Hotels, clinics and showrooms want visitors greeted at the door when the desk is busy. They need an armless wheeled reception robot that notices a visitor, speaks, shows a short written greeting at its head, answers on a touch screen and leads the way over hard indoor floors. Standing and wheelchair visitors both use it.

It shares its floor with children, bags and spilt drinks. It must notice feet and stair edges, and stop at a touch. Staff must be able to stop it from any side and then push it out of an escape route, even with a flat battery.

The maker builds display equipment and sells through dealers, whose fitters do repairs on site with hand tools. Dealers already stock a 24 V charger with a 5.5 × 2.1 mm barrel plug. Tooling money is €40,000 in all, and two fitters do the assembly.

| Need | Target or limit |
|---|---|
| Volume | 120 a year |
| Cost to build | under €6,000 |
| Width; length | up to 800 mm; up to 750 mm |
| Height | 1,050 to 1,350 mm |
| Turning on the spot | within a 1.0 m circle |
| Mass | up to 50 kg, for two people to lift |
| Speed | at least 0.45 m/s |
| Supply and running time | 24 V; 6 h at a mean 48 W |
| Ramps | 1:12, driven both ways and held without power |
| Emergency stop | ISO 13850; within 0.2 m on a level floor |
| Pushing with a flat battery | at least 10 minutes |
| Middle of touch picture | 0.8 to 1.1 m high |
| Finger on the screen | 20 N |
| Greeting letters | at least 50 mm high |
| Push at 1.0 m height | 50 N from any side without tipping |
| Spilt drink | 0.3 litres, electrics stay dry |

# The design

**1. What the ramp and the visitors ask**

At the 50 kg limit, a 1:12 ramp pulls back with 50 × 9.81 × 0.083 = 41 N. A 50 N push at 1.0 m makes 50 N m at the floor. These two cases size the drives, the wheelbase and the frame. I aim for 47 kg, 5 kg of it ballast.

**2. Driven wheels in the middle**

Two driven wheels steer by their difference in speed. Placed at the tail of a 650 mm body, their axle would lie about 560 mm behind the nose, which would then sweep a circle of over 1.1 m. In the middle, the farthest point is the side pod's corner, about 0.40 m from the centre, so the circle is 0.80 m. The 175 mm wheels stand 540 mm apart, with a castor near each corner of the base. Front castors only 91 mm from the middle line would let a sideways push lift one at about 35 N m before any ballast, too little for the 50 N m above.

**3. Keeping the tyres down at the foot of a ramp**

With fixed axles, the driven wheels would hang in the air at the ramp's foot. The castors touch the floor 215 mm ahead of the axle and 252 mm behind it, so the gap is 215 × 252 / 467 / 12 = 9.7 mm.

Each drive therefore sits on a trailing arm 140 mm long that swings 5° each way, which gives 12 mm. A coil spring of about 3.1 N/mm, squeezed 14 mm, adds 44 N to the drive's own weight of about 49 N: 93 N on each tyre. At the ramp's foot 63 N remains. Harder springs would take load from the castors, which keep the robot upright. A damper behind each spring stops rocking, and rubber pads end the travel.

The pin lies 52 mm above the floor, so the tyre's forward pull adds 52/140 = 0.37 of itself to the tyre's load. In reverse it subtracts as much. At a friction of 0.7 and 63 N, both tyres still pull 70 N in reverse, against the 41 N needed.

What the tyres carry, the castors lack. At 42 kg, a 50 N push from the front against closed brakes would lift the front castors at (412 − 186 − 19) × 0.218 = 45 N m. So a steel bar of 4.9 kg, 60 mm square and 175 mm long, lies on the base plate between the drives.

**4. Motors, gears and wheel bearings**

A 60 W motor gives 0.191 N m at 3,000 rpm. Through 50:1 at 85% that is 8 N m a wheel; the ramp asks 41 × 0.0875 / 2 = 1.8 N m. At 60 rpm the robot does 0.55 m/s.

The wheel bolts to a steel hub in a 6005 bearing, 34 mm inboard of the tyre's middle, so the gearhead's shaft doesn't carry the wheel alone. The bearing's outer ring floats, and the gearhead locates the hub.

**5. Stopping, and pushing it away**

Each motor has a brake that closes when its supply fails: 0.1 × 50 = 5 N m at the wheel. The stop button sits behind the crown, about 1,140 mm high, within reach from all sides. It has two contacts, and each opens one drive relay and one brake relay, so either channel stops the robot.

Holding a second button frees the brakes. If the main battery is flat, a primary lithium pack of 0.85 Ah feeds them: 0.85 / 0.33 A is nominally 2.5 h.

**6. A mast carries, the shells cover**

Self-supporting shells would put the head's load through the seams, and no panel could come off alone. Instead, a 6 mm base plate and a 4 mm deck, both aluminium, carry a welded steel mast of two 20 mm square tubes with 2 mm walls. The 50 N push acts 780 mm above the deck: 39 N m over 2 × 787 mm³ is 25 MPa. Three cross bars tie the shells to it.

**7. Large shells on little tooling money**

One injection mould for a shell as large as the cowl would use up the tooling money. ABS sheet, 3 mm thick and vacuum-formed, needs only simple forms. This asks for draft, no undercuts and seams that suit the pull. The hood's rim would lock the chest on its form, so it is routed from plate and bonded on. Both head halves come off one form.

The lugs, bosses and tabs inside follow curved walls and differ from place to place. Sintering them from PA12 needs no tools.

**8. A head in a hood that drinks can fall into**

The greeting runs on a flexible 16 × 48 LED panel, 192 × 64 mm, bent close behind a smoked visor. The head is fixed, which saves a joint and its motor.

The hood around it opens upward. A collar stands round the cable window in its liner, and a 9 mm drain at the lowest point leads through a hose to below the base plate.

**9. One screen for two eye heights**

The screen leans back 35° and tilts 10° either way. A motor would add cost for something staff set occasionally, so two knobs clamp it by hand through rubber washers. A finger at the picture's top edge makes 20 × 0.068 = 1.4 N m. At a friction of 0.6 on a mean radius of 6.6 mm, each knob must clamp with about 170 N. If the clamp slips, pins end the tilt.

**10. Seeing, power and cables**

- Nine distance sensors under the skirt watch for feet and drops; four sonars look higher. Contact edges run along the bumper and the tail's foot.
- The 24 V, 15 Ah battery holds 360 Wh; six hours at 48 W take 288 Wh.
- Motor, brake and encoder leads loop up through the deck with slack for the arms' travel. One loom climbs the mast, tied to two of its bars.

**Making**

- Shells: vacuum-formed, then routed, sawn or drilled in jigs, and painted.
- Plates and sheet parts: laser-cut, then tapped or bent where needed.
- Carriages: milled from 24 mm aluminium, so that bearing seat and pivot bore share one piece.
- Hubs: turned from C45, with bearing seat, wheel pilot and bore in one chucking.
- Ballast: sawn from 60 mm square steel bar and tapped.
- Bought: gearmotors, wheels, castors, dampers, battery, drivers, computer, displays and sensors.

**Assembly and service**

1. Fit castors, floor sensors, pivot blocks, ballast, posts and deck to the base plate.
2. Lift in each drive from below; fit its pin, damper and wheel.
3. Fit the electronics, then the mast and loom.
4. Fit chest, hood, ledge, head and screen.
5. Fit cowl with apron, then pods and back.
6. Slide in the battery on its tray; fit tail and hatch.

Hatch, tail, battery, pods and back come off with the robot standing. On blocks, a wheel comes off behind its pod, and a whole drive drops out once its leads are unplugged, its damper is unscrewed from the deck and its pin is drawn.

**Check against the brief**

- Volume: the processes suit it, as 120 a year needs no hard moulds. That two fitters can assemble 2.3 a week isn't shown; a trial build must be timed.
- Cost: not costed, neither the robot against €6,000 nor its nine forms against €40,000; both need quotes before release. Formed shells, sintered lugs, the shared head form, the fixed head and the hand-set screen serve it.
- Size: met as drawn, 700 wide, about 650 long over the contact edges and 1,203 high at the hood's rim.
- Turning circle: met as drawn, 0.80 m.
- Mass: estimated at 47 kg with the ballast; to be weighed.
- Speed: met, 0.55 m/s at rated motor speed.
- Running time: met on capacity, with a fifth in reserve.
- Charging plug: met, with a matching socket. Whether the dealers' charger gives the voltage that a lithium-ion pack needs, behind the socket's diode, has to be asked of the buyer.
- Ramp: torque, grip and brakes suffice, but only 2 mm of droop is left at the foot; to be tested.
- Stop: about 0.12 m of braking, as the brakes must stop the motors' rotors too, plus 0.06 m if relays and brakes take 0.1 s; to be tested, as is ISO 13850.
- Flat-battery push: nominally met on time; the effort of turning the gearheads is to be tested.
- Picture height: met, about 930 mm.
- 20 N finger: to be tested at the top edge.
- Letters: met, 64 mm over all 16 rows.
- Noticing, speaking and leading: a presence sensor, a camera and two loudspeakers are fitted, their range and loudness untested; how the robot finds its way is still to be settled.
- 50 N push: to be tested. All four castors touch the floor at least 215 mm out, sideways and lengthways, however they swivel. With the centre of mass over the axle, the sprung tyres carry 186 N of the robot's 461 N, and a push from the front against closed brakes adds 0.37 × 50 = 19 N. The front castors then lift at (461 − 186 − 19) × 0.218 = 56 N m, against the 50 N m asked. Sideways a castor lifts at (461 − 186) × 0.217 = 60 N m. Past that the robot rocks on its springs, which is too much beside children, so if it weighs less than 45 kg it needs more ballast.
- Spilt drink, stair edges and feet: to be tested.
- Touch: missed at the side pods and upper shells, which have no contact edge, and at the bumper and tail too. There the robot would run on about 0.18 m after a touch, by the stopping sum above, but the edges are only 6 mm thick. They must become deeper and softer, and the speed near people lower; by how much has to be calculated before release. Before release, pods and upper shells need touch sensing too. What kind of sensor feels a light push anywhere on a formed shell, and how its leads part when the shell comes off, has to be worked out; the model doesn't have it yet.

design.py (build123d, millimetres) builds the pieces and their assembly, and ends with product, the parts list, where each made piece names the folder of its shop programs. Its other words: bodies: what moves as one, the first standing still; joins: how the copies of a body hold; joints: a tree, each at 0 in the pose drawn; stops: copies that meet at the end of a range; loops: pins that close a linkage; couples: gears, screws, belts and cables; rolls: how it runs on the floor; springs: their two ends; cables: drawn only; order: each copy with the way it comes from, and how far; show: about six seconds of the product at work; along: threaded on before the wire is fixed; yearly: how many are made in a year; spec: the ratings, loads, sizes and flows of such a product; drives: what moves each axis; unit: two parts of one bought reducer or screw. Part 1 of 3:

FILE: design.py
"""Wheeled reception robot: formed shells on a sprung two-wheel chassis, with a hooded head and a tilting screen."""

import math
from bisect import bisect
from functools import cache
from itertools import accumulate

from build123d import *


# Shells. Each is drawn facing -y, the way it leaves its forming tool, with its parting at y = 0.
WALL = 3
BOND = 0.12  # glue line
SEAM = 1
DRAFT = math.tan(math.radians(3))
RUN_OUT = 16  # the surfaces run on behind the parting
FAR = 700
SKIRT_Z, HIP_Z, SIDE_X = 65, 130, 275
# Base: x, crest height; reach to the front, fullness; reach to the back, fullness
BASE = [(0, 567, 332, 2.35, 292, 3, 22), (90, 568, 326, 2.37, 292, 3, 22), (172, 571, 305, 2.45, 291, 2.8, 21),
        (222, 547, 281, 2.55, 283, 2.55, 17), (275, 514, 244, 2.6, 244, 2.6, 4), (315, 486, 208, 2.6, 204, 2.55, 1)]
SHIELD = [(97, 0), (102, 28), (116, 54), (163, 92), (245, 124), (342, 146), (435, 160), (510, 165), (600, 166)]  # z, half width
SHIELD_H, SHIELD_EDGE, SHIELD_FADE = 14, 22, (530, 470)
APRON_SET, APRON_TOP, BUMPER_Z = 9, 220, (97, 79)
EDGE_T, EDGE_H, EDGE_Z, EDGE_HALF = 6, 10, 71, 266  # the strip on the bumper's face is a contact edge
FRONT_EDGE_LEAD, REAR_EDGE_LEAD, EDGE_HOLE = (35, -344), (185, 290.5), 4  # where its lead enters the shell, and that of the tail's contact edge
COWL_Z = 96
# Outlines are the corners (x, y, radius) of their right half
COWL_EDGE = [(34, COWL_Z, 90), (82, 113, 70), (128, 171, 60), (215, 194, 200), (300, 203, 0)]
NOSE = Plane((0, -346, 142)).rotated((90 - 14, 0, 0))  # square to the shield, from the foot of its trim
NOSE_TRIM, TRIM_T = [(44, 0, 42), (61, 158, 900), (88.5, 295, 3.2), (81.5, 296, 3.2), (49, 158, 900), (29, 17, 29)], 2
COWL_WAIST = [(84, -268, 10), (118.5, -165, 500), (160.5, -62, 200), (166, 25, 0)]
TAIL_WAIST = [(49, -118, 240), (120, -96, 105), (170, -29, 100), (161, 25, 0)]
SONAR_X, SONAR_Z, SONAR_D, SONAR_Y = 134, 451, 36, -255
SONAR_RISE, SONAR_SPLAY = 15, 10  # the beam reaches 45 degrees down, and passes under the hood
SONAR_FACE = Pos(SONAR_X, SONAR_Y, SONAR_Z) * Rot(90 - SONAR_RISE, 0, 0) * Rot(0, SONAR_SPLAY, 0)
SONAR = (25, 24)  # the transducer's diameter and length
# Pod: z, half length, depth, fullness
POD_X = 270
POD = [(40, 245, 80, 4), (130, 246, 80, 4), (200, 245, 80, 4), (300, 233, 78, 3.8), (370, 211, 73, 3.5), (423, 182, 66, 3.2),
       (465, 143, 55, 2.9), (493, 102, 41, 2.6), (508, 64, 27, 2.4), (514, 34, 15, 2.2), (516, 14, 7, 2)]
# Torso: z; flank: half width, reach, fullness; breast and hood: the same
TORSO = [
    (410, 108, 286, 8, 50, 150, 2, 70, 2.5),
    (440, 111, 270, 8, 66, 205, 2, 80, 2.5),
    (458, 113, 260, 8, 80, 264, 2, 84, 2.5),
    (476, 117, 248, 7.5, 94, 277, 1.95, 89, 2.5),
    (512, 127, 211, 6.5, 110, 279, 1.9, 100, 2.5),
    (545, 145, 163, 5, 124, 279, 1.85, 113, 2.5),
    (575, 166, 131, 4.2, 137, 278, 1.85, 126, 2.5),
    (610, 185, 118, 3.7, 152, 277, 1.85, 139, 2.5),
    (650, 202, 114, 3.4, 169, 274, 1.9, 152, 2.5),
    (725, 224, 112, 3.2, 195, 269, 2.1, 173, 2.5),
    (805, 233, 108, 3, 216, 262, 2.75, 187, 2.5),
    (860, 231, 102, 3, 227, 257, 3.4, 192, 2.5),
    (905, 221, 93, 3, 233, 262, 3.8, 193, 2.5),
    (970, 194, 78, 3, 229, 274, 3.7, 188, 2.4),
    (1040, 158, 62, 3, 208, 258, 3.3, 171, 2.3),
    (1107, 120, 48, 3, 173, 212, 2.9, 141, 2.2),
    (1160, 80, 34, 3, 121, 144, 2.6, 98, 2.1),
    (1187, 45, 20, 3, 70, 82, 2.3, 57, 2),
    (1197, 22, 10, 3, 34, 39, 2.1, 28, 2),
    (1200, 7, 4, 3, 12, 13, 2, 10, 2),
]
COVE = 20  # the higher, the tighter the cove between breast and flank
CHEST_Z, BACK_Z = 439, 520
CAMERA, PRESENCE = (807, 15), (779, 18)  # height, opening
SENSOR_Y, SENSOR_PITCH = -235, 32
SPEAKER_X, SPEAKER_Y, SPEAKER_Z, SPEAKER_PITCH, SOUND_HOLE, SOUND_STEP = 38, -144, 720, 42, 4, 9
STOP_FLAT = Plane((0, -123, 1122)).rotated((90 - 36, 0, 0))  # behind the crown, in reach from all sides
BUTTONS, BUTTON_HOLE = [(0, 20), (0, -24)], 22.5  # stop and brake release; panel holes to IEC 60947-5-1
LAP, LAP_PLAY, TAB_L, SHOULDER_TAB_Z, POD_TAB_Z = 14, 0.5, 60, 940, 320  # tabs that align the seams between the screws
CROWN_SCREW, CROWN_SEAT, CROWN_BOSS_L = (160, 1090), 42, 86
CROWN_NOTCH = (7, 66, 35)  # diameter, depth behind the parting and rise of the notch in the boss's spigot
BEHIND = Rot(0, 0, 180)
SIDES = (BEHIND, Rot(0, 0, 0))  # left, right
POD_PLACE = Pos(POD_X, 0, 0) * Rot(0, 0, 90)

# Hood. FACE is the plane of its opening: y runs up the slope from the lip, z points out
LIP, LEAN = (0, -256, 863), 35
FACE = Plane(LIP).rotated((90 - LEAN, 0, 0))
RIM_T, RIM_R = 10, 4
RIM_OUTER = [(76, -4, 240), (211, 43, 130), (202, 229, 375), (129, 366, 200), (35, 410, 145)]
RIM_INNER = [(74, 13, 220), (192, 54, 115), (186, 216, 300), (134, 334, 150), (42, 367, 170)]
MIC_Y, MIC_D, MIC_GROOVE = 381, 10, (4, 3, 21)  # the groove's width
LINER = [(-RUN_OUT, 197, 5, 401), (0, 196, 6, 400), (40, 192, 9, 397), (70, 187, 22, 394), (120, 170, 61, 380),
         (160, 144, 103, 356), (192, 103, 150, 320), (207, 58, 193, 283), (212, 18, 225, 253)]  # depth, half width, bottom, top
LINER_WINDOW = [(68, 46, 14), (68, 196, 14)]
LINER_PLACE = FACE.location * Rot(90, 0, 0) * Rot(0, 180, 0)
# A collar stands up round the window, and keeps spilt drinks out of it: the depths of its brim and its foot at the window's low end, middle and high end
COLLAR, COLLAR_T = [(70, 118), (121, 178), (172, 213)], 2
DRAIN, DRAIN_D, SPOUT_L, SPOUT_FLANGE = Pos(0, -170, 843), 9, 24, 26  # at the liner's lowest point
LINER_DRAIN = LINER_PLACE.inverse() * DRAIN
HOSE_D, HOSE_BORE, HOSE_GRIP, HOSE_R = 15, 12, 16, 40
HOSE_AT, HOSE_HEIGHTS = (106, -195), (430, 290, 60)  # it passes the deck and ends under the base plate
LEDGE_Z, LEDGE_T, LEDGE_R, RISER_DEPTH = 936, 3, 4, 60
LEDGE_HALF = 181
LEDGE_TOP = [(LEDGE_HALF, -117, 35), (169, -62, 235), (112, 34, 140), (18, 46, 20)]
RISER = [(70, 23, 210), (161, 57, 110), (LEDGE_HALF, 118, 30)]
LEDGE_POSTS = [(x, y) for x in (-50, 50) for y in (-95, -35)]
LOOM_HOLE, LOOM_CLEAR = 16, 22  # a grommet's hole, and the room for its head
PLUG_HOLE, PLUG_WAY = 30, 15  # the hole passes the display's HDMI plug of 20 x 10; a split grommet closes it round the three leads

# Head
HEAD_AT = (0, -40, 1050)
HEAD_HALF, HEAD_R, HEAD_SEAM = 122, 104, -6
HEAD_BACK = Pos(0, 2 * HEAD_SEAM, 0) * BEHIND  # both halves come off one tool
VISOR_T, VISOR_Z, VISOR_Y = 2, (-49, 54), -14
CHIN = [(49, -70, 0), (49, -31, 4.5), (15, -40, 100)]
HEAD_WINDOW = [(97, -31, 7), (97, 46, 20)]  # a visitor who looks down at 45 degrees sees all rows
LED_SIZE, LED_Z = (192, 64), 5
LED_Y, LED_R, LED_T, LED_DRIVER = -90, 135, 3, (40, 30, 8)  # the panel is bent close behind the visor
CARRIER_Y, CARRIER_T, CARRIER_WEB_X = -34, 2, 45
HEAD_SCREW, HEAD_ACCESS_D = (55, 54), 7
HEAD_SCREWS = [(i * HEAD_SCREW[0], j * HEAD_SCREW[1]) for i in (-1, 1) for j in (-1, 1)]
NECK_Y, NECK_D, NECK_SCREW_R = 22, 54, 19
NECK_AT, HEAD_LOOM = (0, HEAD_AT[1] + NECK_Y), (0, 2 * HEAD_SEAM - NECK_Y)

# Screen, drawn about its tilt axis
PIVOT_Y, PIVOT_DEPTH, TILT = 61, 12, 10
SCREEN_W, SCREEN_H, SCREEN_T, SCREEN_Y, SCREEN_R, BEZEL_T = 232, 122, 20, 30, 8, 3
PICTURE, PICTURE_Y = (191, 86), 25
DISPLAY, DISPLAY_RIB = (PICTURE[0] + 14, PICTURE[1] + 12), (2, 4)
SCREEN_SCREWS = [(x, SCREEN_Y + y) for x in (-108.5, 108.5) for y in (-53.5, 53.5)]
SCREEN_SLOT, SCREEN_SINK = 4.2, (6.5, 6)  # the screws' slots point to the middle, and take up unlike shrinkage of housing and bezel; counterbores to DIN 974
KNOB_D = 44
DOWEL_D, DOWEL_L, DOWEL_HOLE = 6, 12, 6.02
DOWEL_SLOT = (8, 6.04)  # a pivot block's second dowel stands in a slot that points to the first, and only keeps the block from turning
TILT_PIN_Y, TILT_PIN_SINK, KNOB_STUD, PIVOT_D = 20, 9, 10, 8
FRICTION_T, FRICTION_D, FRICTION_GAP = 1, 18, 0.8
BRACKET_T, BRACKET_R, BRACKET_Y, BRACKET_W = 2.5, 3, 85, 46
BRACKET_HALF = SCREEN_W / 2 + FRICTION_GAP + BRACKET_T
BRACKET_SCREWS = [(x, y) for x in (-80, 80) for y in (-13, 13)]
EAR_PIVOT = (PIVOT_Y - BRACKET_Y, RISER_DEPTH - PIVOT_DEPTH)
# The ear's jaws end the tilt; they are open up the slope, so that the screen lifts out once its knobs are off
JAW_ROOT = EAR_PIVOT[0] + TILT_PIN_Y - DOWEL_D / 2 - 0.6
JAW_LOW, JAW_HIGH = (EAR_PIVOT[1] + side * (TILT_PIN_Y * math.sin(math.radians(TILT)) + DOWEL_D / 2) for side in (-1, 1))
EAR = [(-BRACKET_W / 2, 0, 0), (BRACKET_W / 2, 0, 0), (BRACKET_W / 2, 20, 10), (12, JAW_LOW, 3), (JAW_ROOT, JAW_LOW, 2), (JAW_ROOT, JAW_HIGH, 2), (1, JAW_HIGH, 1), (1, 59, 2),
       (-37, 59, 10), (-37, 38, 10), (-BRACKET_W / 2, 20, 10)]
SCREEN_PLACE = FACE.location * Pos(0, PIVOT_Y, -PIVOT_DEPTH)
BRACKET_PLACE = FACE.location * Pos(0, BRACKET_Y, -RISER_DEPTH)

# Service panel, behind a window in a flat of the tail. BAY is the panel's face
BAY_WINDOW = [(130, 230, 14), (130, 470, 14)]
BAY = Plane((0, -271, BAY_WINDOW[0][1])).rotated((90 - 14, 0, 0))
PANEL_OUTLINE, PANEL_T, FLAT_BLEND = [(152, -8, 16), (152, 256, 36)], 2.5, 30
BAY_SCREWS, BAY_HOLE = [(x, y) for x in (-142, 142) for y in (20, 120, 220)], 5  # with room for the shell to grow when warm
HATCH_SIZE, HATCH_Y, HATCH_T = (252, 154), 84, 1.5
VENT, VENT_GRID = (54, 4), (66, 12, 3, 8)  # length and width; pitches and counts
HATCH_SCREWS = [(x, y) for x in (-118, 118) for y in (-62, 62)]
SWITCH_Y, ROCKER_X, JACK_X, REAR_SONAR_X, REAR_SONAR_D = 203, -35, 35, 100, 22

# Chassis
PLATE_Z, PLATE_T = 70, 6
PLATE_TOP = PLATE_Z + PLATE_T
PLATE = [(105, -332, 200), (215, -288, 200), (272, -232, 60), (335, -200, 30), (335, 195, 30), (304, 237, 20), (272, 238, 4), (218, 280, 60)]
# A drive drops out through its gap, in which the wheel has room to slide off its hub
DRIVE_GAP = [(42, -36, 8), (86, -36, 6), (86, -56, 8), (214, -56, 4), (214, -96, 4), (314, -96, 8), (314, 96, 8), (214, 96, 4), (214, 56, 4), (86, 56, 8), (86, 36, 6), (42, 36, 8)]
DECK_Z, DECK_T = 216, 4
DECK_TOP = DECK_Z + DECK_T
DECK = [(150, -268, 30), (250, -180, 30), (250, 180, 30), (170, 240, 30)]
POST_D, LEDGE_POST_D = 16, 12
MAST_POSTS = [(x, y) for x in (-45, 45) for y in (-65, 65)]
DECK_POSTS = [(side * x, y) for side in (-1, 1) for x, y in ((190, -190), (200, -72), (200, 72), (190, 170))]
BALLAST, BALLAST_Y, BALLAST_PITCH, BALLAST_TAP = (60, 175, 60), -20, 120, 16  # square bar between the drives; it keeps the castors down when the robot is pushed
BALLAST_SCREWS = [(0, BALLAST_Y + side * BALLAST_PITCH / 2) for side in (-1, 1)]
GROMMETS, GROMMET_HOLE = [(-95, 0), (95, 0), (-150, 100), (0, 96), HOSE_AT], 22
MAST_X, TUBE, TUBE_WALL, MAST_TOP_Z = 45, 20, 2, 820
MAST_FOOT, FOOT_T, MAST_TOP_T = (120, 160), 5, 4
MAST_TOP, MAST_HOLE = [(62, -108, 10), (62, 26, 10)], 56
BAR_T, BAR_H = 5, 30
TIE_X, TIE_HOLE, TIE_W, TIE_T = 27, 5.2, 3.6, 1.2
TIE_LOOP = [(4, 3, 4), (TIE_X - 1.8, 5.2, 1), (TIE_X - 1.8, 18.8, 1)]
# Cross bars: height, half length, x of the front shell's screw, x of the rear shell's screw
HIP_BAR, WAIST_BAR, SHOULDER_BAR = (485, 270, 200, 232), (640, 183, 173, 148), (795, 221, 211, 186)
POD_SCREW_X, BOSS_SEAT, HEAD_SEAT, ACCESS_D = 260, 45, 6, 10.5
SPIGOT, SPIGOT_PLAY = 3.5, 0.3  # a boss or rail is located by a spigot in its shell's hole, which is so much wider than the screw's way
SHELL_HOLE, HEAD_HOLE = ACCESS_D + SPIGOT, HEAD_ACCESS_D + SPIGOT
RIB_X, RIB_W, RIB_SCREWS_Y = 180, 24, (-283, -260)
LUG_WEB = 6  # of the sintered lugs and ribs
RIB_FOOT_H = 12
RAIL_H, RAIL_SEAT, POD_RAIL_X, POD_RAIL_Y, TAIL_RAIL_X, TAIL_RAIL_Y = 15, 6, 330, 130, 150, 272
RAIL_Z = PLATE_TOP + RAIL_H / 2
CLEAT_L, CLEAT_PITCH = 30, 20  # square bar as high as the rails
TRAY, TRAY_T, TRAY_WINDOW = [(62, 76, 4), (62, 120, 8), (130, 120, 4), (130, 200, 4), (62, 200, 8), (62, 262, 8)], 8, (170, 20)
TRAY_TOP = PLATE_TOP + TRAY_T
TRAY_SCREW_X, TRAY_SCREW_Y, TRAY_HOLE, CATCH_Y, CATCH_D = 45, 252, 6, 92, 8  # the screws stand behind the deck's edge
CATCH_L, CATCH_MOUTH = 10, (16, 6)  # ISO 7379; the plate passes under the heads with 1.6 to spare at its thickest. The slots' lead-in
# Floor sensors: x, y, turn. Three look ahead and two behind; two at each flank look across each other, at what a turn on the spot sweeps
FLOOR_SENSORS = [(0, -300, 0), *((side * x, y, side * turn) for x, y, turn in ((130, -290, 35), (140, 245, 175), (305, -180, 120), (305, 180, 60)) for side in (-1, 1))]
FLOOR_SENSOR, FLOOR_PITCH, FLOOR_NECK, FLOOR_DIP = (22, 20, 20), 30, 10, 15  # they see from 45 degrees down to 15 up, under the skirt's edge
BATTERY, BATTERY_Y, PAD_T = (200, 110, 90), 160, 5
STRAP_T, STRAP_R, STRAP_W, STRAP_FOOT, STRAP_PITCH = 2, 2, 24, 24, 50
PAD_FITTED, SIDE_PAD_Z = 0.7 * PAD_T, 18  # the pack lies in foam on all sides
STRAP_HALF, STRAP_H = BATTERY[0] / 2 + PAD_FITTED + STRAP_T, BATTERY[2] + 2 * PAD_FITTED + STRAP_T
STRAP_SCREW_X = 117
STOP_SIZE, STOP_SCREW = (50, 24, 30), (15, 15)  # length, foot, height; x and y of its screws

# Castors
CASTOR_D, CASTOR_W, CASTOR_TRAIL, CASTOR_PITCH, CASTOR_PLATE_T = 50, 20, 17, 38, 2.5
CASTORS = [(-234, -232, -80, 45), (234, -232, -70, 45), (-236, 235, 0, 38), (236, 235, 0, -38)]  # x, y, swivel, turn of the plate

# Drive. AXLE has z along the right axle and y up
WHEEL_D, WHEEL_W, WHEEL_X, WHEEL_RIM_D, WEB_T = 175, 40, 270, 140, 6
AXLE = Plane.YZ.location * Pos(0, WHEEL_D / 2, 0)
RATIO = 50
GEAR_X, GEAR_SQUARE, GEAR_L, GEAR_PCD, GEAR_PILOT = 218, 80, 60, 94, 40  # 80 mm gearhead flange
MOTOR_L, GLAND_Z, ENCODER_L, SHAFT_D, SHAFT_L, COLLAR_L = 65, 45, 18, 15, 40, 4
BRAKE_D, BRAKE_L = 56, 28
KEY_W, KEY_L, KEY_Z = 5, 25, 23  # DIN 6885 A
CARRIAGE_T, CARRIAGE_HALF, CARRIAGE_DROP, CARRIAGE_TOP = 24, 45, 48, 44.5
BEARING_BORE, BEARING_D, BEARING_W = 25, 47, 12  # 6005
BEARING_SEAT_D, BEARING_SEAT_L = BEARING_D + 0.02, BEARING_W + 0.5  # H7: the outer ring floats, and the gearhead locates the hub
CARRIAGE_X = GEAR_X + CARRIAGE_T / 2
# Each carriage trails from a pin under the base plate, so that the pull of its tyre adds 0.37 of itself to the tyre's load
ARM_L, ARM_Z, DROOP, BUMP = 140, 52, 5, 5  # the wheel drops and rises 12; the foot or crest of a 1:12 ramp takes 10
PIN_D, PIN_L, PIN_THREAD, PIN_THREAD_L, PIN_PLAY = 12, 40, 10, 16, 0.1  # ISO 7379
BUSH_D, BUSH_L, BUSH_FLANGE = 16, 10, (20, 2)
PIN_X = GEAR_X + CARRIAGE_T + BUSH_FLANGE[1] + PIN_PLAY
BLOCK_X, BLOCK, BLOCK_PITCH = GEAR_X - BUSH_FLANGE[1] - PIN_PLAY, (48, 45, 30), (32, 30)
STOP_PAD_T, STOP_PAD_Y = 6, 31
SEAT_D, SEAT_T, SEAT_SPIGOT = 34, 3, (25.5, 8)
SPRING_Z = WHEEL_D / 2 + CARRIAGE_TOP + SEAT_T
SPRING_D, SPRING_WIRE, SPRING_COILS, SPRING_FREE = 32, 2.8, 8, 92
SPRING_FITTED = DECK_Z - SEAT_T - SPRING_Z
# A damper stands behind each spring, between a lug of the carriage and a cleat under the deck; at 0.5 N s/mm the robot settles without rocking
DAMPER_Y, DAMPER_LOW, DAMPER_HIGH = 62, 54, DECK_Z - RAIL_H / 2
DAMPER_D, DAMPER_TUBE, DAMPER_ROD, DAMPER_STROKE, DAMPER_EYE = 16, (10, 108), (5, 102), 60, (12, 9.6)  # its stroke goes on past the squeezed stop pads
DAMPER_PIN_D, DAMPER_PIN_L, DAMPER_THREAD, DAMPER_THREAD_L = 6, 10, 5, 9.5  # ISO 7379
DAMPER_X = CARRIAGE_X + DAMPER_PIN_L / 2
LUG_T, LUG_ROOT, LUG_END, LUG_TOP = CARRIAGE_T / 2, 50, 73, -20
HUB_SEAT_L, HUB_SHOULDER, HUB_FLANGE, HUB_PILOT, HUB_PCD = CARRIAGE_T - COLLAR_L, (31, 4), (60, 8), 30, 45
HUB_X = GEAR_X + COLLAR_L
HUB_L = HUB_SEAT_L + HUB_SHOULDER[1] + HUB_FLANGE[1] + WEB_T
WEB_X = HUB_X + HUB_L - WEB_T
WASHER_D, WASHER_T = 24, 4

# Electronics on the deck: place, size, screw pitch
COMPUTER = ((0, -185), (150, 116, 42), (166, 76))
DRIVER = ((175, 0), (76, 100, 32), (0, 112))
CONVERTER = ((150, -115), (64, 56, 24), (76, 0))
POWER_BOARD = ((-82, 175), (144, 90), (134, 80))
CONTROL_BOARD = ((62, 175), (104, 76), (94, 66))
AMPLIFIER = ((175, 105), (60, 46), (52, 38))
RESERVE = ((-203, 134), (66, 36, 32), (78, 0))
BOARD_T, STANDOFF_H, FLANGE_T, PORT_PITCH, PORT_Z = 1.6, 8, 2, 19, 16
BOARD_Z = DECK_TOP + STANDOFF_H
# Keyed plugs on the boards: x, y
POWER_PLUGS = {"battery": (-52, -33), "main switch": (-40, 35), "charger": (-64, 22), "buttons": (17, 36), "left drive": (-30, -34), "right drive": (-14, -34),
               "5 V converter": (14, -34), "12 V converter": (28, -34), "left brake": (43, -35), "right brake": (54, -35), "control": (66, 12), "reserve": (54, 39)}
CONTROL_PLUGS = {"supply": (-45, -14), "power": (-46, 10), "computer": (42, 2), "left driver": (-33, -31), "right driver": (-15, -31),
                 "left encoder": (2, -31), "right encoder": (17, -31), "visor": (29, -31), "presence": (38, -31), "front floor": (31, 31), "rear floor": (16, 31),
                 "left sonar": (-35, 31), "right sonar": (-23, 31), "rear left sonar": (-11, 31), "rear right sonar": (1, 31), "front edge": (44, -15), "rear edge": (44, 19)}

# Metric screws: pitch, clearance hole, key, cap head's diameter
METRIC = {3: (0.5, 3.4, 2.5, 5.5), 4: (0.7, 4.5, 3, 7), 5: (0.8, 5.5, 4, 8.5), 6: (1, 6.6, 5, 10), 8: (1.25, 9, 6, 13), 10: (1.5, 11, 8, 16)}
TAP_DRILL = {3: 2.5, 4: 3.3, 5: 4.2, 6: 5, 8: 6.8, 10: 8.5}
INSERT_L, INSERT_HOLE = {3: 4, 4: 6, 5: 8, 6: 8}, {3: 4, 4: 5.6, 5: 6.4, 6: 8}  # heat-set inserts
INSERT_FLANGE = (8, 1)  # of the shells' M5 inserts; it bears on bar or plate
TAPPING_PILOT, CLINCH_HOLE = 2.3, 5.4
UP = (Align.CENTER, Align.CENTER, Align.MIN)
DOWN = (Align.CENTER, Align.CENTER, Align.MAX)


# ---------------------------------------------------------------- sculpted surfaces

def even(rows, count, by=(0, 1, 2)):
    """Rows at even steps of the sizes named in by, on smooth curves through the given rows."""
    steps = [math.hypot(*(b[k] - a[k] for k in by)) for a, b in zip(rows, rows[1:])]
    rates = [[(v - u) / h for u, v in zip(a, b)] for a, b, h in zip(rows, rows[1:], steps)]
    slopes = [rates[0], *([math.copysign(min(abs(p * k + q * h) / (h + k), 3 * abs(p), 3 * abs(q)), p) * (p * q > 0) for p, q in zip(a, b)] for a, b, h, k in zip(rates, rates[1:], steps, steps[1:])), rates[-1]]
    marks, out = [0, *accumulate(steps)], []
    for i in range(count):
        run = marks[-1] * i / (count - 1)
        k = min(bisect(marks, run), len(steps)) - 1
        t, h = (run - marks[k]) / steps[k], steps[k]
        out.append([(1 + 2 * t) * (1 - t) ** 2 * a + t * (1 - t) ** 2 * h * p + t * t * (3 - 2 * t) * b + t * t * (t - 1) * h * q for a, b, p, q in zip(rows[k], rows[k + 1], slopes[k], slopes[k + 1])])
    return out


def eased(value, start, end):
    """Rises smoothly from 0 at start to 1 at end."""
    t = min(max((value - start) / (end - start), 0), 1)
    return t * t * (3 - 2 * t)


def quarter(lobes, count, drop=0):
    """A quarter section (across, y) from the front round to behind the parting, with its draft. Lobes (half width, reach, fullness) flow into each other."""
    fine = []
    for k in range(121):
        sin, cos = math.sin(math.pi * k / 240), abs(math.cos(math.pi * k / 240))
        radius = sum(((sin / half) ** n + (cos / reach) ** n) ** (-COVE / n) for half, reach, n in lobes) ** (1 / COVE)
        fine.append((radius * sin, -radius * cos))
    half = fine[-1][0]
    fine = [(u * (1 + DRAFT * y / half), y) for u, y in fine] + [(half + DRAFT * RUN_OUT, RUN_OUT)]
    return even([(-drop, fine[0][1])] * bool(drop) + fine, count, (0, 1))


def arches(rows, count):
    """Level sections, one for each row (z, lobes). Toward the crown they dip at the front, for draft."""
    sections = [quarter(lobes, count) for _, lobes in rows]
    widest = max(range(len(rows)), key=lambda k: sections[k][-1][0])
    dips = [DRAFT * max(1 - s[-1][0] / sections[widest][-1][0], 0) ** 2 * (k > widest) for k, s in enumerate(sections)]
    return [[(u, y, z + dip * y) for u, y in [(-u, y) for u, y in s[:0:-1]] + s] for (z, _), s, dip in zip(rows, sections, dips)]


def faired(rows, passes):
    """Each row drawn toward its neighbours, which takes ripples out of a surface."""
    for _ in range(passes):
        rows = [rows[0], *([(a + 2 * b + c) / 4 for a, b, c in zip(*three)] for three in zip(rows, rows[1:], rows[2:])), rows[-1]]
    return rows


def inward(grid, wall, ring=False):
    """The sections moved square to the surface by wall; the first and the last stay flat."""
    out, last = [], len(grid[0]) - 1
    for i, row in enumerate(grid):
        before, after, points = grid[max(i - 1, 0)], grid[min(i + 1, len(grid) - 1)], []
        for j, point in enumerate(row):
            ahead, behind = (row[(j + 1) % len(row)], row[j - 1]) if ring else (row[min(j + 1, last)], row[max(j - 1, 0)])
            (a, b, c), (d, e, f) = [p - q for p, q in zip(ahead, behind)], [p - q for p, q in zip(after[j], before[j])]
            normal = (b * f - c * e, c * d - a * f, a * e - b * d)
            points.append(Vector([p - wall * n / math.hypot(*normal) for p, n in zip(point, normal)]))
        if i in (0, len(grid) - 1):
            square = (Vector(row[last // 3]) - Vector(row[0])).cross(Vector(row[2 * last // 3]) - Vector(row[0])).normalized()
            points = [p - square * (p - points[last // 2]).dot(square) for p in points]
        out.append(points)
    return out


def body(grid, wall):
    """The solid behind a surface that faces -y, or the room that lies wall inside it."""
    wires = []
    for row, points in zip(grid, inward(grid, wall)):
        corners = []
        for k, near in ((-1, -2), (0, 1)):
            if row[k][1] > RUN_OUT - 0.01:
                points[k] += (points[k] - points[near]) * ((RUN_OUT - points[k].Y) / (points[k].Y - points[near].Y))
            else:
                corners.append(Vector(points[k].X, RUN_OUT, points[k].Z))
        back = Wire.make_polygon([points[-1], *corners, points[0]], close=False)
        wires.append(Wire([Edge.make_spline(points, parameters=list(range(len(points)))), *back.edges()]))
    return Solid.make_loft(wires)


def base_rows(count):
    """The base's rows from its right side to its left."""
    return even([(-x, *sizes) for x, *sizes in BASE[:0:-1]] + BASE, count, (0,))[::-1]


def shield_rise(x, z, edge=even(SHIELD, 160, (0, 1))):
    """How far the nose shield stands out of the cowl."""
    inside = z > edge[0][0] and abs(x) < edge[min(bisect(edge, [z]), len(edge) - 1)][1]
    margin = min(math.hypot(z - a, abs(x) - b) for a, b in edge) if inside else 0
    return SHIELD_H * eased(margin, 0, SHIELD_EDGE) * eased(z, *SHIELD_FADE)


@cache
def cowl_surface():
    return [[(x, y - shield_rise(x, HIP_Z + u), HIP_Z + u) for u, y in quarter([(top - HIP_Z, reach, n)], 100, 70)] for x, top, reach, n, *_ in base_rows(115)]


@cache
def cowl_body(wall):
    return body(cowl_surface(), wall)


def flattened(whole, outside, wall):
    """A body with a blended flat, whose outer face lies in a plane."""
    flat = outside.offset(-wall)
    whole = whole.split(flat, Keep.BOTTOM)
    return whole.fillet(FLAT_BLEND - wall, whole.faces().filter_by(flat)[0].edges())


@cache
def tail_body(wall):
    whole = body([[(x, y, HIP_Z + u) for u, y in quarter([(top - HIP_Z, reach, n)], 30, 95)] for x, top, _, _, reach, n, _ in base_rows(27)], wall)
    return flattened(whole, BAY.offset(WALL), wall)


@cache
def apron_body(wall):
    heights = range(40, 250, 4)
    return body([[(x, APRON_SET - reach - lip * eased(z, *BUMPER_Z), z) for z in heights] for x, _, reach, *_, lip in base_rows(21)], wall)


@cache
def pod_body(wall):
    return body(arches([(z, [lobe]) for z, *lobe in even(POD, 34)], 24), wall)


@cache
def torso_rows(count):
    return even(faired(even(TORSO, 100, (0, 4, 5)), 3), count, (0, 4, 5))


@cache
def chest_body(wall):
    sections = [faired(section, 1) for section in arches([(r[0], [r[1:4], r[4:7]]) for r in torso_rows(100)], 44)]
    return body(list(zip(*(faired(line, 1) for line in zip(*sections)))), wall)


@cache
def back_body(wall):
    whole = body(arches([(r[0], [((r[1] ** COVE + r[4] ** COVE) ** (1 / COVE), *r[7:])]) for r in torso_rows(48)[3:]], 14), wall)
    return flattened(whole, STOP_FLAT, wall)


@cache
def liner_body(wall):
    """The hood's bowl: the outline of the rim, drawn in ring by ring."""
    rim = outline(both(RIM_OUTER)).outer_wire()
    box = rim.bounding_box()
    ring = sorted((rim.position_at(k / 56) for k in range(56)), key=lambda p: math.atan2(p.Y - box.center().Y, p.X))
    grid = [[(p.X * half / box.max.X, -depth, low + (high - low) * (p.Y - box.min.Y) / box.size.Y) for p in ring] for depth, half, low, high in even(LINER, 30, (0, 1))]
    return Solid.make_loft([Wire(Edge.make_spline(points, periodic=True, parameters=list(range(len(ring) + 1)))) for points in inward(grid, wall, ring=True)])


@cache
def head_body(wall):
    """Half of the head's ball, which runs on behind its seam with draft."""
    radius, end = HEAD_R - wall, 2 * RUN_OUT
    seam = (math.sqrt(radius ** 2 - HEAD_SEAM ** 2), HEAD_SEAM)
    foot = (seam[0] - (end - HEAD_SEAM) * HEAD_SEAM / seam[0], end)
    with BuildPart() as ball:
        with BuildSketch():
            with BuildLine():
                RadiusArc((0, -radius), seam, -radius)
                Polyline(seam, foot, (0, end), (0, -radius))
            make_face()
        revolve(axis=Axis.Y)
        scale(by=((HEAD_HALF - wall) / radius, 1, 1), about=(0, 0, 0))
    return ball.part


def visor_body(wall):
    return head_body(wall - VISOR_T - BOND)


# ---------------------------------------------------------------- outlines and features

def both(half):
    """The corners of a whole outline from those of its right half."""
    return half + [(-x, y, r) for x, y, r in reversed(half)]


def outline(corners):
    """A face from corners (x, y, radius)."""
    with BuildLine(mode=Mode.PRIVATE) as edge:
        FilletPolyline(*[c[:2] for c in corners], radius=[c[2] for c in corners], close=True)
    face = Face(Wire(edge.edges()))
    return face if face.normal_at().Z > 0 else -face


def forward(face):
    """All that lies before the parting inside an outline (x, z)."""
    return Solid.extrude(Plane.XZ.offset(-RUN_OUT - 2) * face, (0, -FAR, 0))


def slab(x, y, z):
    """A block between the limits given on each axis."""
    return Solid.make_box(x[1] - x[0], y[1] - y[0], z[1] - z[0], Plane((x[0], y[0], z[0])))


def spot(point, way):
    """A place whose z points that way."""
    return Plane(point, z_dir=way).location


def pattern(width, height):
    """The corners of a rectangle of holes; the ends of a line if one size is 0."""
    return sorted({(i * width / 2, j * height / 2) for i in (-1, 1) for j in (-1, 1)})


def circle_of(radius, count, start=0):
    return [(radius * math.cos(a), radius * math.sin(a)) for a in (math.radians(start + 360 * k / count) for k in range(count))]


def holes_of(unit, side=1):
    (x, y), _, pitch = unit
    return [(side * x + u, y + v) for u, v in pattern(*pitch)]


def board_holes(board):
    """At the corners, and midway along a long board."""
    across, along = board[2]
    return pattern(across, along) + pattern(0, along) * (across > 120)


def clear(size):
    return METRIC[size][1] / 2


def bore(diameter, depth):
    """A hole from z = 0 down, to be taken away at a place."""
    return Solid.make_cylinder(diameter / 2, depth, Plane((0, 0, -depth)))


def insert_hole(size):
    return bore(INSERT_HOLE[size], INSERT_L[size] + 2)


def flanged_hole():
    return insert_hole(5) + bore(INSERT_FLANGE[0] + 0.3, INSERT_FLANGE[1])


def tapped_hole(size, depth):
    return bore(size, depth) + bore(TAP_DRILL[size], depth + 4 * METRIC[size][0])


def formed(shape, x=FAR, y=-SEAM / 2, z=(SKIRT_Z, 2 * FAR), wall=WALL):
    """A formed sheet, sawn square at its parting and ends."""
    return (shape(0) & slab((-x, x), (-FAR, y), z)) - shape(wall)


def cowl_scrap():
    """What is trimmed away under the cowl's lower edge."""
    return outline(both([(COWL_EDGE[-1][0], SKIRT_Z, 0)] + COWL_EDGE[::-1]))


# ---------------------------------------------------------------- formed shells

def make_cowl():
    with BuildPart() as cowl:
        add(formed(cowl_body, SIDE_X, z=(COWL_Z - 1, FAR)))
        add(forward(cowl_scrap()), mode=Mode.SUBTRACT)
        with BuildSketch(Plane.XZ):
            with Locations((-SONAR_X, SONAR_Z), (SONAR_X, SONAR_Z)):
                Circle(SONAR_D / 2)
        extrude(amount=FAR, mode=Mode.SUBTRACT)
        with BuildSketch():
            add(outline(both(COWL_WAIST)))
        extrude(amount=FAR, mode=Mode.SUBTRACT)
    return cowl.part


def apron_blank():
    return formed(apron_body, SIDE_X, z=(SKIRT_Z, APRON_TOP))


def make_apron():
    with BuildPart() as apron:
        add(apron_blank())
        with BuildSketch(Plane.XZ):
            with Locations((FRONT_EDGE_LEAD[0], EDGE_Z)):
                Circle(EDGE_HOLE / 2)
        extrude(amount=FAR, mode=Mode.SUBTRACT)
    return apron.part


def rail_holes(x):
    return [(side * x, RAIL_Z) for side in (-1, 1)]


def pod_blank():
    return formed(pod_body, y=POD_X - SIDE_X - SEAM)


def make_pod():
    with BuildPart() as pod:
        add(pod_blank())
        with BuildSketch(Plane.XZ):
            with Locations(rail_holes(POD_RAIL_Y)):
                Circle(SHELL_HOLE / 2)
        extrude(amount=FAR, mode=Mode.SUBTRACT)
    return pod.part


def access_holes(*bars):
    return [(side * bar[3], bar[0]) for bar in bars for side in (-1, 1)]


CROWN_SCREWS = [(side * CROWN_SCREW[0], CROWN_SCREW[1]) for side in (-1, 1)]
TAIL_HOLES, BACK_HOLES = access_holes(HIP_BAR) + rail_holes(TAIL_RAIL_X), access_holes(WAIST_BAR, SHOULDER_BAR) + CROWN_SCREWS


def make_tail():
    with BuildPart() as tail:
        add(formed(tail_body, SIDE_X))
        with BuildSketch(Plane.XZ):
            add(outline(both(BAY_WINDOW)))
            with Locations(TAIL_HOLES):
                Circle(SHELL_HOLE / 2)
            with Locations((-REAR_EDGE_LEAD[0], EDGE_Z)):
                Circle(EDGE_HOLE / 2)
        extrude(amount=FAR, mode=Mode.SUBTRACT)
        with BuildSketch(BAY):
            with Locations(BAY_SCREWS):
                Circle(BAY_HOLE / 2)
        extrude(amount=2 * WALL, both=True, mode=Mode.SUBTRACT)
        with BuildSketch(Plane.XY.offset(BACK_Z)):
            add(outline(both(TAIL_WAIST)))
        extrude(amount=FAR, mode=Mode.SUBTRACT)
    return tail.part


def make_chest():
    with BuildPart() as chest:
        add(formed(chest_body, z=(CHEST_Z, 2 * FAR)))
        split(bisect_by=FACE, keep=Keep.BOTTOM)
        with BuildSketch(Plane.XZ):
            for z, opening in (CAMERA, PRESENCE):
                with Locations((0, z)):
                    Circle(opening / 2)
        extrude(amount=FAR, mode=Mode.SUBTRACT)
    return chest.part


def speaker_holes():
    rose = [(0, 0), *circle_of(SOUND_STEP, 6), *circle_of(2 * SOUND_STEP, 12)]
    return [(side * SPEAKER_X + u, SPEAKER_Z + v) for side in (-1, 1) for u, v in rose]


def make_back():
    with BuildPart() as back:
        add(formed(back_body, z=(BACK_Z, 2 * FAR)))
        with BuildSketch(Plane.XZ):
            with Locations(BACK_HOLES):
                Circle(SHELL_HOLE / 2)
            with Locations(speaker_holes()):
                Circle(SOUND_HOLE / 2)
        extrude(amount=FAR, mode=Mode.SUBTRACT)
        with BuildSketch(STOP_FLAT):
            with Locations(BUTTONS):
                Circle(BUTTON_HOLE / 2)
        extrude(amount=2 * WALL, both=True, mode=Mode.SUBTRACT)
    return back.part


def make_hood_liner():
    with BuildPart() as liner:
        add(formed(liner_body, y=-BOND, z=(-FAR, FAR)))
        with BuildSketch(Plane.XZ):
            add(outline(both(LINER_WINDOW)))
        extrude(amount=FAR, mode=Mode.SUBTRACT)
        add(LINER_DRAIN * turned((DRAIN_D, -2 * WALL, WALL)), mode=Mode.SUBTRACT)
    return liner.part


def make_hood_collar():  # a strip bent hot and cemented into the liner's window
    (half, low, radius), (_, high, _) = LINER_WINDOW
    marks = list(zip((low, low + radius, (low + high) / 2, high - radius, high), (COLLAR[k] for k in (0, 0, 1, 2, 2))))
    with BuildPart() as collar:
        with BuildSketch(Plane.XZ):
            with Locations((0, (low + high) / 2)):
                for inset, mode in ((BOND, Mode.ADD), (BOND + COLLAR_T, Mode.SUBTRACT)):
                    RectangleRounded(2 * (half - inset), high - low - 2 * inset, radius - inset, mode=mode)
        extrude(amount=FAR)
        with BuildSketch(Plane.YZ):
            Polygon(*((-brim, z) for z, (brim, _) in marks), *((-foot, z) for z, (_, foot) in marks[::-1]), align=None)
        extrude(amount=FAR, both=True, mode=Mode.INTERSECT)
    return collar.part


def make_hood_rim():  # a piece of its own, since it would lock the chest on its forming tool
    width, depth, length = MIC_GROOVE
    with BuildPart() as rim:
        with BuildSketch():
            add(outline(both(RIM_OUTER)))
            add(outline(both(RIM_INNER)), mode=Mode.SUBTRACT)
        extrude(amount=RIM_T)
        fillet(rim.edges().group_by(Axis.Z)[-1], RIM_R)
        with Locations((0, MIC_Y)):
            Hole(MIC_D / 2)
        with BuildSketch():  # way for the microphone's lead
            SlotCenterPoint((0, MIC_Y + length / 2), (0, MIC_Y + length), width)
        extrude(amount=depth, mode=Mode.SUBTRACT)
    return rim.part


def head_half():
    return formed(head_body, y=HEAD_SEAM - SEAM / 2, z=(-FAR, FAR))


def make_head_front():
    with BuildPart() as front:
        add(head_half())
        add(forward(outline(both(HEAD_WINDOW))), mode=Mode.SUBTRACT)
    return front.part


def make_head_back():
    with BuildPart() as back:
        add(head_half())
        with BuildSketch(Plane.XZ):
            with Locations(HEAD_SCREWS):
                Circle(HEAD_HOLE / 2)
        extrude(amount=FAR, mode=Mode.SUBTRACT)
        with Locations(HEAD_LOOM):
            Cylinder(LOOM_HOLE / 2, FAR, align=DOWN, mode=Mode.SUBTRACT)
    return back.part


def make_visor():  # lies on the shell, since a formed sheet has no rebate
    with BuildPart() as visor:
        add(formed(visor_body, y=VISOR_Y, z=VISOR_Z, wall=VISOR_T))
        add(forward(outline(both(CHIN))), mode=Mode.SUBTRACT)
    return visor.part


# ---------------------------------------------------------------- sintered pieces

def make_nose_trim():  # lies on the shield, since a slot would all but cut the nose out of the cowl
    with BuildPart() as trim:
        with BuildSketch():
            add(outline(both(NOSE_TRIM)))
        extrude(amount=FAR, both=True)
        add(NOSE.to_local_coords(cowl_body(-TRIM_T)), mode=Mode.INTERSECT)
        add(NOSE.to_local_coords(cowl_body(-BOND)), mode=Mode.SUBTRACT)
    return trim.part


def make_drain_spout():  # sealed to the liner's underside
    with BuildPart() as spout:
        add(DRAIN * turned((SPOUT_FLANGE, -SPOUT_L, 0)))
        add(LINER_PLACE * liner_body(-WALL), mode=Mode.INTERSECT)
        add(DRAIN * bore(HOSE_BORE, SPOUT_L))
        add(LINER_PLACE * liner_body(-BOND), mode=Mode.SUBTRACT)
        with Locations(DRAIN * Pos(0, 0, -SPOUT_L)):
            Cone(HOSE_BORE / 2, HOSE_BORE / 2 + 0.5, 6, align=UP)
        add(DRAIN * bore(DRAIN_D, SPOUT_L), mode=Mode.SUBTRACT)
    return spout.part


def make_neck():
    foot = LEDGE_Z - HEAD_AT[2]
    with BuildPart() as neck:
        with BuildSketch(Plane.XY.offset(foot)):
            with Locations((0, NECK_Y)):
                Circle(NECK_D / 2)
                Circle(LOOM_CLEAR / 2, mode=Mode.SUBTRACT)
        extrude(amount=HEAD_R / 2)
        add(HEAD_BACK * head_body(-BOND), mode=Mode.SUBTRACT)
        with Locations([spot((u, NECK_Y + v, foot), (0, 0, -1)) for u, v in circle_of(NECK_SCREW_R, 3, -90)]):
            add(insert_hole(4), mode=Mode.SUBTRACT)
    return neck.part


def bent_band(behind, thickness):
    """A band as large as the LED panel, so far behind the panel's face."""
    width, height = LED_SIZE
    angle = math.degrees(width / LED_R)
    with BuildPart(mode=Mode.PRIVATE) as band:
        with BuildSketch(Plane.XZ):
            with Locations((LED_R - behind - thickness / 2, 0)):
                Rectangle(thickness, height)
        revolve(revolution_arc=angle)
    return Pos(0, LED_Y + LED_R, LED_Z) * Rot(0, 0, -90 - angle / 2) * band.part


def make_led_carrier():  # clamped between the head's lugs and bosses
    z, wall = (LED_Z - LED_SIZE[1] / 2, LED_Z + LED_SIZE[1] / 2), LED_T + BOND
    with BuildPart() as carrier:
        add([slab((x - CARRIER_T / 2, x + CARRIER_T / 2), (LED_Y, CARRIER_Y), z) for x in (-CARRIER_WEB_X, CARRIER_WEB_X)])
        add(bent_band(-LED_T - 10, wall + LED_T + 11), mode=Mode.SUBTRACT)
        add(bent_band(wall, CARRIER_T))
        with BuildSketch(Plane.XZ.offset(-CARRIER_Y)):
            RectangleRounded(*(2 * size + 12 for size in HEAD_SCREW), 6)
            with Locations(HEAD_SCREWS):
                Circle(clear(3), mode=Mode.SUBTRACT)
        extrude(amount=CARRIER_T)
        with BuildSketch(Plane.XZ):
            with Locations((0, LED_Z)):
                RectangleRounded(LED_DRIVER[0] + 6, LED_DRIVER[1] + 6, 3)
        extrude(amount=HEAD_R, mode=Mode.SUBTRACT)
    return carrier.part


def make_spring_seat():
    with BuildPart() as seat:
        add(turned((SEAT_D, 0, SEAT_T), (SEAT_SPIGOT[0], SEAT_T, SEAT_T + SEAT_SPIGOT[1])))
        chamfer(seat.edges().sort_by(Axis.Z)[-1], 3)
        with Locations((0, 0, SEAT_T + SEAT_SPIGOT[1])):
            CounterBoreHole(clear(5), 6, SEAT_SPIGOT[1])
    return seat.part


def make_screen_housing():
    floor, top, wall = -SCREEN_T / 2, SCREEN_T / 2 - BEZEL_T, 2.5
    with BuildPart() as housing:
        with BuildSketch(Plane.XY.offset(floor)):
            with Locations((0, SCREEN_Y)):
                RectangleRounded(SCREEN_W, SCREEN_H, SCREEN_R)
        extrude(amount=top - floor)
        fillet(housing.edges().group_by(Axis.Z)[0], 3)
        with BuildSketch(Plane.XY.offset(floor + wall)):
            with Locations((0, SCREEN_Y)):
                RectangleRounded(SCREEN_W - 2 * wall, SCREEN_H - 2 * wall, SCREEN_R - wall)
            with Locations([(side * (SCREEN_W / 2 - 5.5), TILT_PIN_Y / 2) for side in (-1, 1)]):
                Rectangle(11, TILT_PIN_Y + 14, mode=Mode.SUBTRACT)
        extrude(amount=SCREEN_T, mode=Mode.SUBTRACT)
        with Locations([(x, y, floor + 2) for x, y in SCREEN_SCREWS]):
            Cylinder(5, -floor - 1, align=UP)
        with Locations([(x, y, floor) for x, y in SCREEN_SCREWS]):
            Cylinder(SCREEN_SINK[0] / 2, SCREEN_SINK[1], align=UP, mode=Mode.SUBTRACT)
        with BuildSketch(Plane.XY.offset(floor)):
            with Locations([Pos(x, y) * Rot(0, 0, math.degrees(math.atan2(y - SCREEN_Y, x))) for x, y in SCREEN_SCREWS]):
                SlotOverall(SCREEN_SLOT, 2 * clear(3))
        extrude(amount=SCREEN_T, mode=Mode.SUBTRACT)
        for side in (-1, 1):
            add(spot((side * SCREEN_W / 2, 0, 0), (side, 0, 0)) * insert_hole(6), mode=Mode.SUBTRACT)
            add(spot((side * SCREEN_W / 2, TILT_PIN_Y, 0), (side, 0, 0)) * bore(DOWEL_D + 0.3, TILT_PIN_SINK), mode=Mode.SUBTRACT)
        with Locations((0, BRACKET_Y - PIVOT_Y)):
            Hole(PLUG_HOLE / 2)
    return housing.part


def make_screen_bezel():
    back = SCREEN_T / 2 - BEZEL_T
    with BuildPart() as bezel:
        with BuildSketch(Plane.XY.offset(back)):
            with Locations((0, SCREEN_Y)):
                RectangleRounded(SCREEN_W, SCREEN_H, SCREEN_R)
            with Locations((0, PICTURE_Y)):
                RectangleRounded(*PICTURE, 2, mode=Mode.SUBTRACT)
        extrude(amount=BEZEL_T)
        fillet(bezel.faces().sort_by(Axis.Z)[-1].outer_wire().edges(), 1.5)
        with BuildSketch(Plane.XY.offset(back)):  # rib round the display
            with Locations((0, PICTURE_Y)):
                Rectangle(*(size + 0.6 + 2 * DISPLAY_RIB[0] for size in DISPLAY))
                Rectangle(*(size + 0.6 for size in DISPLAY), mode=Mode.SUBTRACT)
        extrude(amount=-DISPLAY_RIB[1])
        with Locations([(x, y, back) for x, y in SCREEN_SCREWS]):
            Cylinder(4.2, back - 1, align=DOWN)
        with Locations([spot((x, y, 1), (0, 0, -1)) for x, y in SCREEN_SCREWS]):
            add(insert_hole(3), mode=Mode.SUBTRACT)
    return bezel.part


def handed(part, side):
    """The right-hand piece for side 1, its mirror image for -1."""
    return part if side > 0 else mirror(part, Plane.YZ)


@cache
def make_sonar_bezel(side=1):
    if side < 0:
        return handed(make_sonar_bezel(), side)
    rear = spot((SONAR_X, SONAR_Y + SONAR[1] + 6, SONAR_Z), (0, 1, 0))
    with BuildPart() as bezel:
        add((rear * bore(SONAR_D + 8, 100) + SONAR_FACE * bore(SONAR[0] + 6, 2 * SONAR[1])) & cowl_body(WALL + BOND))  # socket behind the cowl
        split(bisect_by=Plane(rear), keep=Keep.BOTTOM)
        add(rear * bore(SONAR_D - 0.8, 100) & SONAR_FACE * bore(2 * SONAR_D, 100))
        add(SONAR_FACE * Pos(0, 0, 10) * bore(SONAR[0] + 0.3, 100), mode=Mode.SUBTRACT)
    return bezel.part


def make_sensor_holder():
    with BuildPart() as holder:
        add(slab((-22, 22), (-FAR, SENSOR_Y), (PRESENCE[0] - 14, CAMERA[0] + 13)) & chest_body(WALL + BOND))
        for z, opening in (CAMERA, PRESENCE):
            add(spot((0, SENSOR_Y, z), (0, 1, 0)) * bore(opening, 60), mode=Mode.SUBTRACT)
            with Locations([spot((side * SENSOR_PITCH / 2, SENSOR_Y, z), (0, 1, 0)) for side in (-1, 1)]):
                add(bore(TAPPING_PILOT, 10), mode=Mode.SUBTRACT)
    return holder.part


def speaker_screws():
    return [(side * SPEAKER_X + u, SPEAKER_Z + v) for side in (-1, 1) for u, v in pattern(SPEAKER_PITCH, SPEAKER_PITCH)]

def make_speaker_baffle():
    cones = [(side * SPEAKER_X, SPEAKER_Z) for side in (-1, 1)]
    with BuildPart() as baffle:
        with BuildSketch(Plane.XZ.offset(-SPEAKER_Y)):
            with Locations(cones):
                Circle(27)
            with Locations(speaker_screws()):
                Circle(5)
            with Locations((0, SPEAKER_Z)):
                Rectangle(2 * SPEAKER_X, LUG_WEB)
            with Locations(cones):
                Circle(24, mode=Mode.SUBTRACT)
        extrude(amount=60)
        add(back_body(WALL + BOND), mode=Mode.INTERSECT)
        with Locations([spot((x, SPEAKER_Y, z), (0, 1, 0)) for x, z in speaker_screws()]):
            add(bore(TAPPING_PILOT, 10), mode=Mode.SUBTRACT)
    return baffle.part


def beside_web(shape, x, z):
    """Two pockets that leave of a block a flange along the shell, and a web at x."""
    return [slab(sorted((x + side * LUG_WEB / 2, x + side * 30)), (-FAR, 0), z) & shape(2 * WALL) for side in (-1, 1)]


@cache
def shell_lug(shape, bar, upright=False):
    """Bonded inside a front shell."""
    z, _, x, _ = bar
    face = spot((x, TUBE / 2, z), (0, 1, 0))
    with BuildPart() as lug:
        add(slab((x - 11, x + 11 if upright else FAR), (-44, -4), (z - 15, FAR if upright else z + 15)) & shape(WALL + BOND))
        if upright:
            add(beside_web(shape, x, (z + 11, FAR)), mode=Mode.SUBTRACT)
        add(face * bore(17, 16))
        add(face * flanged_hole(), mode=Mode.SUBTRACT)
    return lug.part


def spigot(shape, face, access):
    """Stands in the shell's hole, round a screw's way."""
    return face * Solid.make_cylinder((access + SPIGOT - SPIGOT_PLAY) / 2, FAR) & shape(0)


@cache
def shell_boss(shape, x, y, z, root, hole, seat, access):
    """Bonded inside a rear shell."""
    face = spot((x, y, z), (0, -1, 0))
    with BuildPart() as boss:
        with Locations(face):
            Cone(root / 2, root / 2 + 6, 170, align=UP)
        add(shape(WALL + BOND), mode=Mode.INTERSECT)
        add(spigot(shape, face, access))
        with Locations(face):
            Cylinder(hole / 2, seat, align=UP, mode=Mode.SUBTRACT)
        with Locations(face * Pos(0, 0, seat)):
            Cylinder(access / 2, FAR, align=UP, mode=Mode.SUBTRACT)
    return boss.part


def bar_boss(shape, bar):
    return shell_boss(shape, bar[3], -TUBE / 2 - BAR_T, bar[0], 16, 2 * clear(6), BOSS_SEAT, ACCESS_D)


def make_head_boss(side=1):
    return handed(shell_boss(head_body, HEAD_SCREW[0], 2 * HEAD_SEAM - CARRIER_Y, HEAD_SCREW[1], 12, 2 * clear(3), HEAD_SEAT, HEAD_ACCESS_D), side)


def make_head_lug(side=1):
    face = spot((side * HEAD_SCREW[0], CARRIER_Y - CARRIER_T, HEAD_SCREW[1]), (0, 1, 0))
    with BuildPart() as lug:
        add(face * bore(12, HEAD_R) & head_body(WALL + BOND))
        add(face * insert_hole(3), mode=Mode.SUBTRACT)
    return lug.part


def make_cowl_lug(side=1):
    return handed(shell_lug(cowl_body, HIP_BAR, True), side)


def make_waist_lug(side=1):
    return handed(shell_lug(chest_body, WAIST_BAR), side)


def make_shoulder_lug(side=1):
    return handed(shell_lug(chest_body, SHOULDER_BAR), side)


def make_tail_boss(side=1):
    return handed(bar_boss(tail_body, HIP_BAR), side)


def make_waist_boss(side=1):
    return handed(bar_boss(back_body, WAIST_BAR), side)


def make_shoulder_boss(side=1):
    return handed(bar_boss(back_body, SHOULDER_BAR), side)


@cache
def make_crown_boss(side=1):  # it meets the shell at a flat angle, so its tip is cut square and its spigot notched
    if side < 0:
        return handed(make_crown_boss(), side)
    (x, z), (diameter, depth, rise) = CROWN_SCREW, CROWN_NOTCH
    with BuildPart() as boss:
        add(shell_boss(back_body, x, 0, z, 16, 2 * clear(6), CROWN_SEAT, ACCESS_D))
        split(bisect_by=Plane.XZ.offset(CROWN_BOSS_L), keep=Keep.BOTTOM)
        with Locations(Pos(x, -depth, z) * Rot(0, 90 - rise, 0)):
            Cylinder(diameter / 2, ACCESS_D, align=UP, mode=Mode.SUBTRACT)
    return boss.part


def about(middle, length):
    return middle - length / 2, middle + length / 2


@cache
def seam_tab(x, z):
    """Bonded inside the chest."""
    with BuildPart() as tab:
        add((slab(x, (-LAP, 0), z) & chest_body(WALL + BOND)) - chest_body(2 * WALL + LAP_PLAY))
        add((slab(x, (0, LAP), z) & BEHIND * back_body(WALL + LAP_PLAY)) - BEHIND * back_body(2 * WALL))
    return tab.part


def make_crown_tab():
    return seam_tab(about(0, TAB_L), (SHOULDER_TAB_Z, 2 * FAR))


def make_shoulder_tab(side=1):
    return handed(seam_tab((0, FAR), about(SHOULDER_TAB_Z, TAB_L)), side)


@cache
def make_crown_lug(side=1):  # a tab with a thread, which ties the back to the chest
    if side < 0:
        return handed(make_crown_lug(), side)
    x, z = CROWN_SCREW
    with BuildPart() as lug:
        add(seam_tab((0, FAR), about(z, TAB_L)))
        add(slab((x - 11, FAR), (-LAP, 0), about(z, 22)) & chest_body(WALL + 1))
        add(spot((x, 0, z), (0, 1, 0)) * flanged_hole(), mode=Mode.SUBTRACT)
    return lug.part


@cache
def make_pod_tab(side=1):  # bonded inside a pod; the cowl or the tail laps over it
    if side < 0:
        return handed(make_pod_tab(), side)
    edge = POD_X - SIDE_X - SEAM
    end = Plane.YZ.offset(SIDE_X + SEAM) * Pos(-FAR / 2, POD_TAB_Z) * Face.make_rect(FAR, TAB_L)
    tongue = (end & tail_body(WALL + LAP_PLAY)) - tail_body(2 * WALL + LAP_PLAY)
    with BuildPart() as tab:
        add(slab((-FAR, 0), (edge - LAP, edge), about(POD_TAB_Z, TAB_L)) & pod_body(WALL + BOND))
        add(pod_body(3 * WALL + 1), mode=Mode.SUBTRACT)
        add(POD_PLACE.inverse() * Solid.extrude(tongue.face(), (-LAP, 0, 0)))
    return tab.part


@cache
def make_apron_rib(side=1):  # joins cowl and apron
    if side < 0:
        return handed(make_apron_rib(), side)
    x, rear = (RIB_X - RIB_W / 2, RIB_X + RIB_W / 2), -266
    with BuildPart() as rib:
        add(slab(x, (-FAR, rear), (PLATE_TOP, APRON_TOP - 2)) & apron_body(WALL + BOND))
        add(slab(x, (rear - 14, rear), (APRON_TOP - 4, APRON_TOP + 4)))
        add(slab(x, (-FAR, rear), (APRON_TOP + 2, APRON_TOP + 55)) & cowl_body(WALL + BOND))
        add(beside_web(apron_body, RIB_X, (PLATE_TOP + RIB_FOOT_H, APRON_TOP - 6)) + beside_web(cowl_body, RIB_X, (APRON_TOP + 6, FAR)), mode=Mode.SUBTRACT)
        add(slab(x, (rear - 2, RIB_SCREWS_Y[1] + 10), (PLATE_TOP, PLATE_TOP + RIB_FOOT_H)))
        with Locations([spot((RIB_X, y, PLATE_TOP), (0, 0, -1)) for y in RIB_SCREWS_Y]):
            add(flanged_hole(), mode=Mode.SUBTRACT)
    return rib.part


def skirt_rail(shape, x, y):
    """Bonded along the foot of a shell."""
    faces = [spot((u, y, z), (0, -1, 0)) for u, z in rail_holes(x)]
    with BuildPart() as rail:
        add(slab((-x - 12, x + 12), (-FAR, y), (PLATE_TOP, PLATE_TOP + RAIL_H)) & shape(WALL + BOND))
        add(slab((12 - x, x - 12), (-FAR, 0), (SKIRT_Z, HIP_Z)) & shape(3 * WALL), mode=Mode.SUBTRACT)
        add([spigot(shape, face, ACCESS_D) for face in faces])
        with Locations(faces):
            Cylinder(clear(6), RAIL_SEAT, align=UP, mode=Mode.SUBTRACT)
        with Locations([face * Pos(0, 0, RAIL_SEAT) for face in faces]):
            Cylinder(ACCESS_D / 2, FAR, align=UP, mode=Mode.SUBTRACT)
    return rail.part


def make_pod_rail():
    return skirt_rail(pod_body, POD_RAIL_Y, POD_X - POD_RAIL_X)


def make_tail_rail():
    return skirt_rail(tail_body, TAIL_RAIL_X, -TAIL_RAIL_Y)


def make_pod_lug():  # its insert goes in at the end that faces the rear
    z, y = HIP_BAR[0], POD_X - POD_SCREW_X
    with BuildPart() as lug:
        add(slab((-25, 25), (-FAR, -8), (z - 12, FAR)) & pod_body(WALL + BOND))
        add(beside_web(pod_body, 0, (z - 20, FAR)), mode=Mode.SUBTRACT)
        add(slab((-TUBE / 2, TUBE / 2), (-14, y + 8), (z - 8, z + 8)))
        with Locations([spot((side * TUBE / 2, y, z), (side, 0, 0)) for side in (-1, 1)]):
            add(flanged_hole(), mode=Mode.SUBTRACT)
    return lug.part


# ---------------------------------------------------------------- sheet and plate

def flat_plate(shape, thickness, holes):
    """A plate from its outline and holes, given as {diameter: places}."""
    with BuildPart() as plate:
        with BuildSketch():
            add(shape)
            for diameter, places in holes.items():
                with Locations(places):
                    Circle(diameter / 2, mode=Mode.SUBTRACT)
        extrude(amount=thickness)
    return plate.part


def rounded(width, height, radius):
    return outline(both([(width / 2, -height / 2, radius), (width / 2, height / 2, radius)]))


def plan(places, points):
    """Where points (x, y) about each place lie in the product."""
    return [tuple((place * Pos(point)).position)[:2] for place in places for point in points]


CASTOR_PLACES = [Pos(x, y) * Rot(0, 0, turn) for x, y, _, turn in CASTORS]
CASTOR_SCREWS = plan(CASTOR_PLACES, pattern(CASTOR_PITCH, CASTOR_PITCH))
RIB_SCREWS = [(side * RIB_X, y) for side in (-1, 1) for y in RIB_SCREWS_Y]
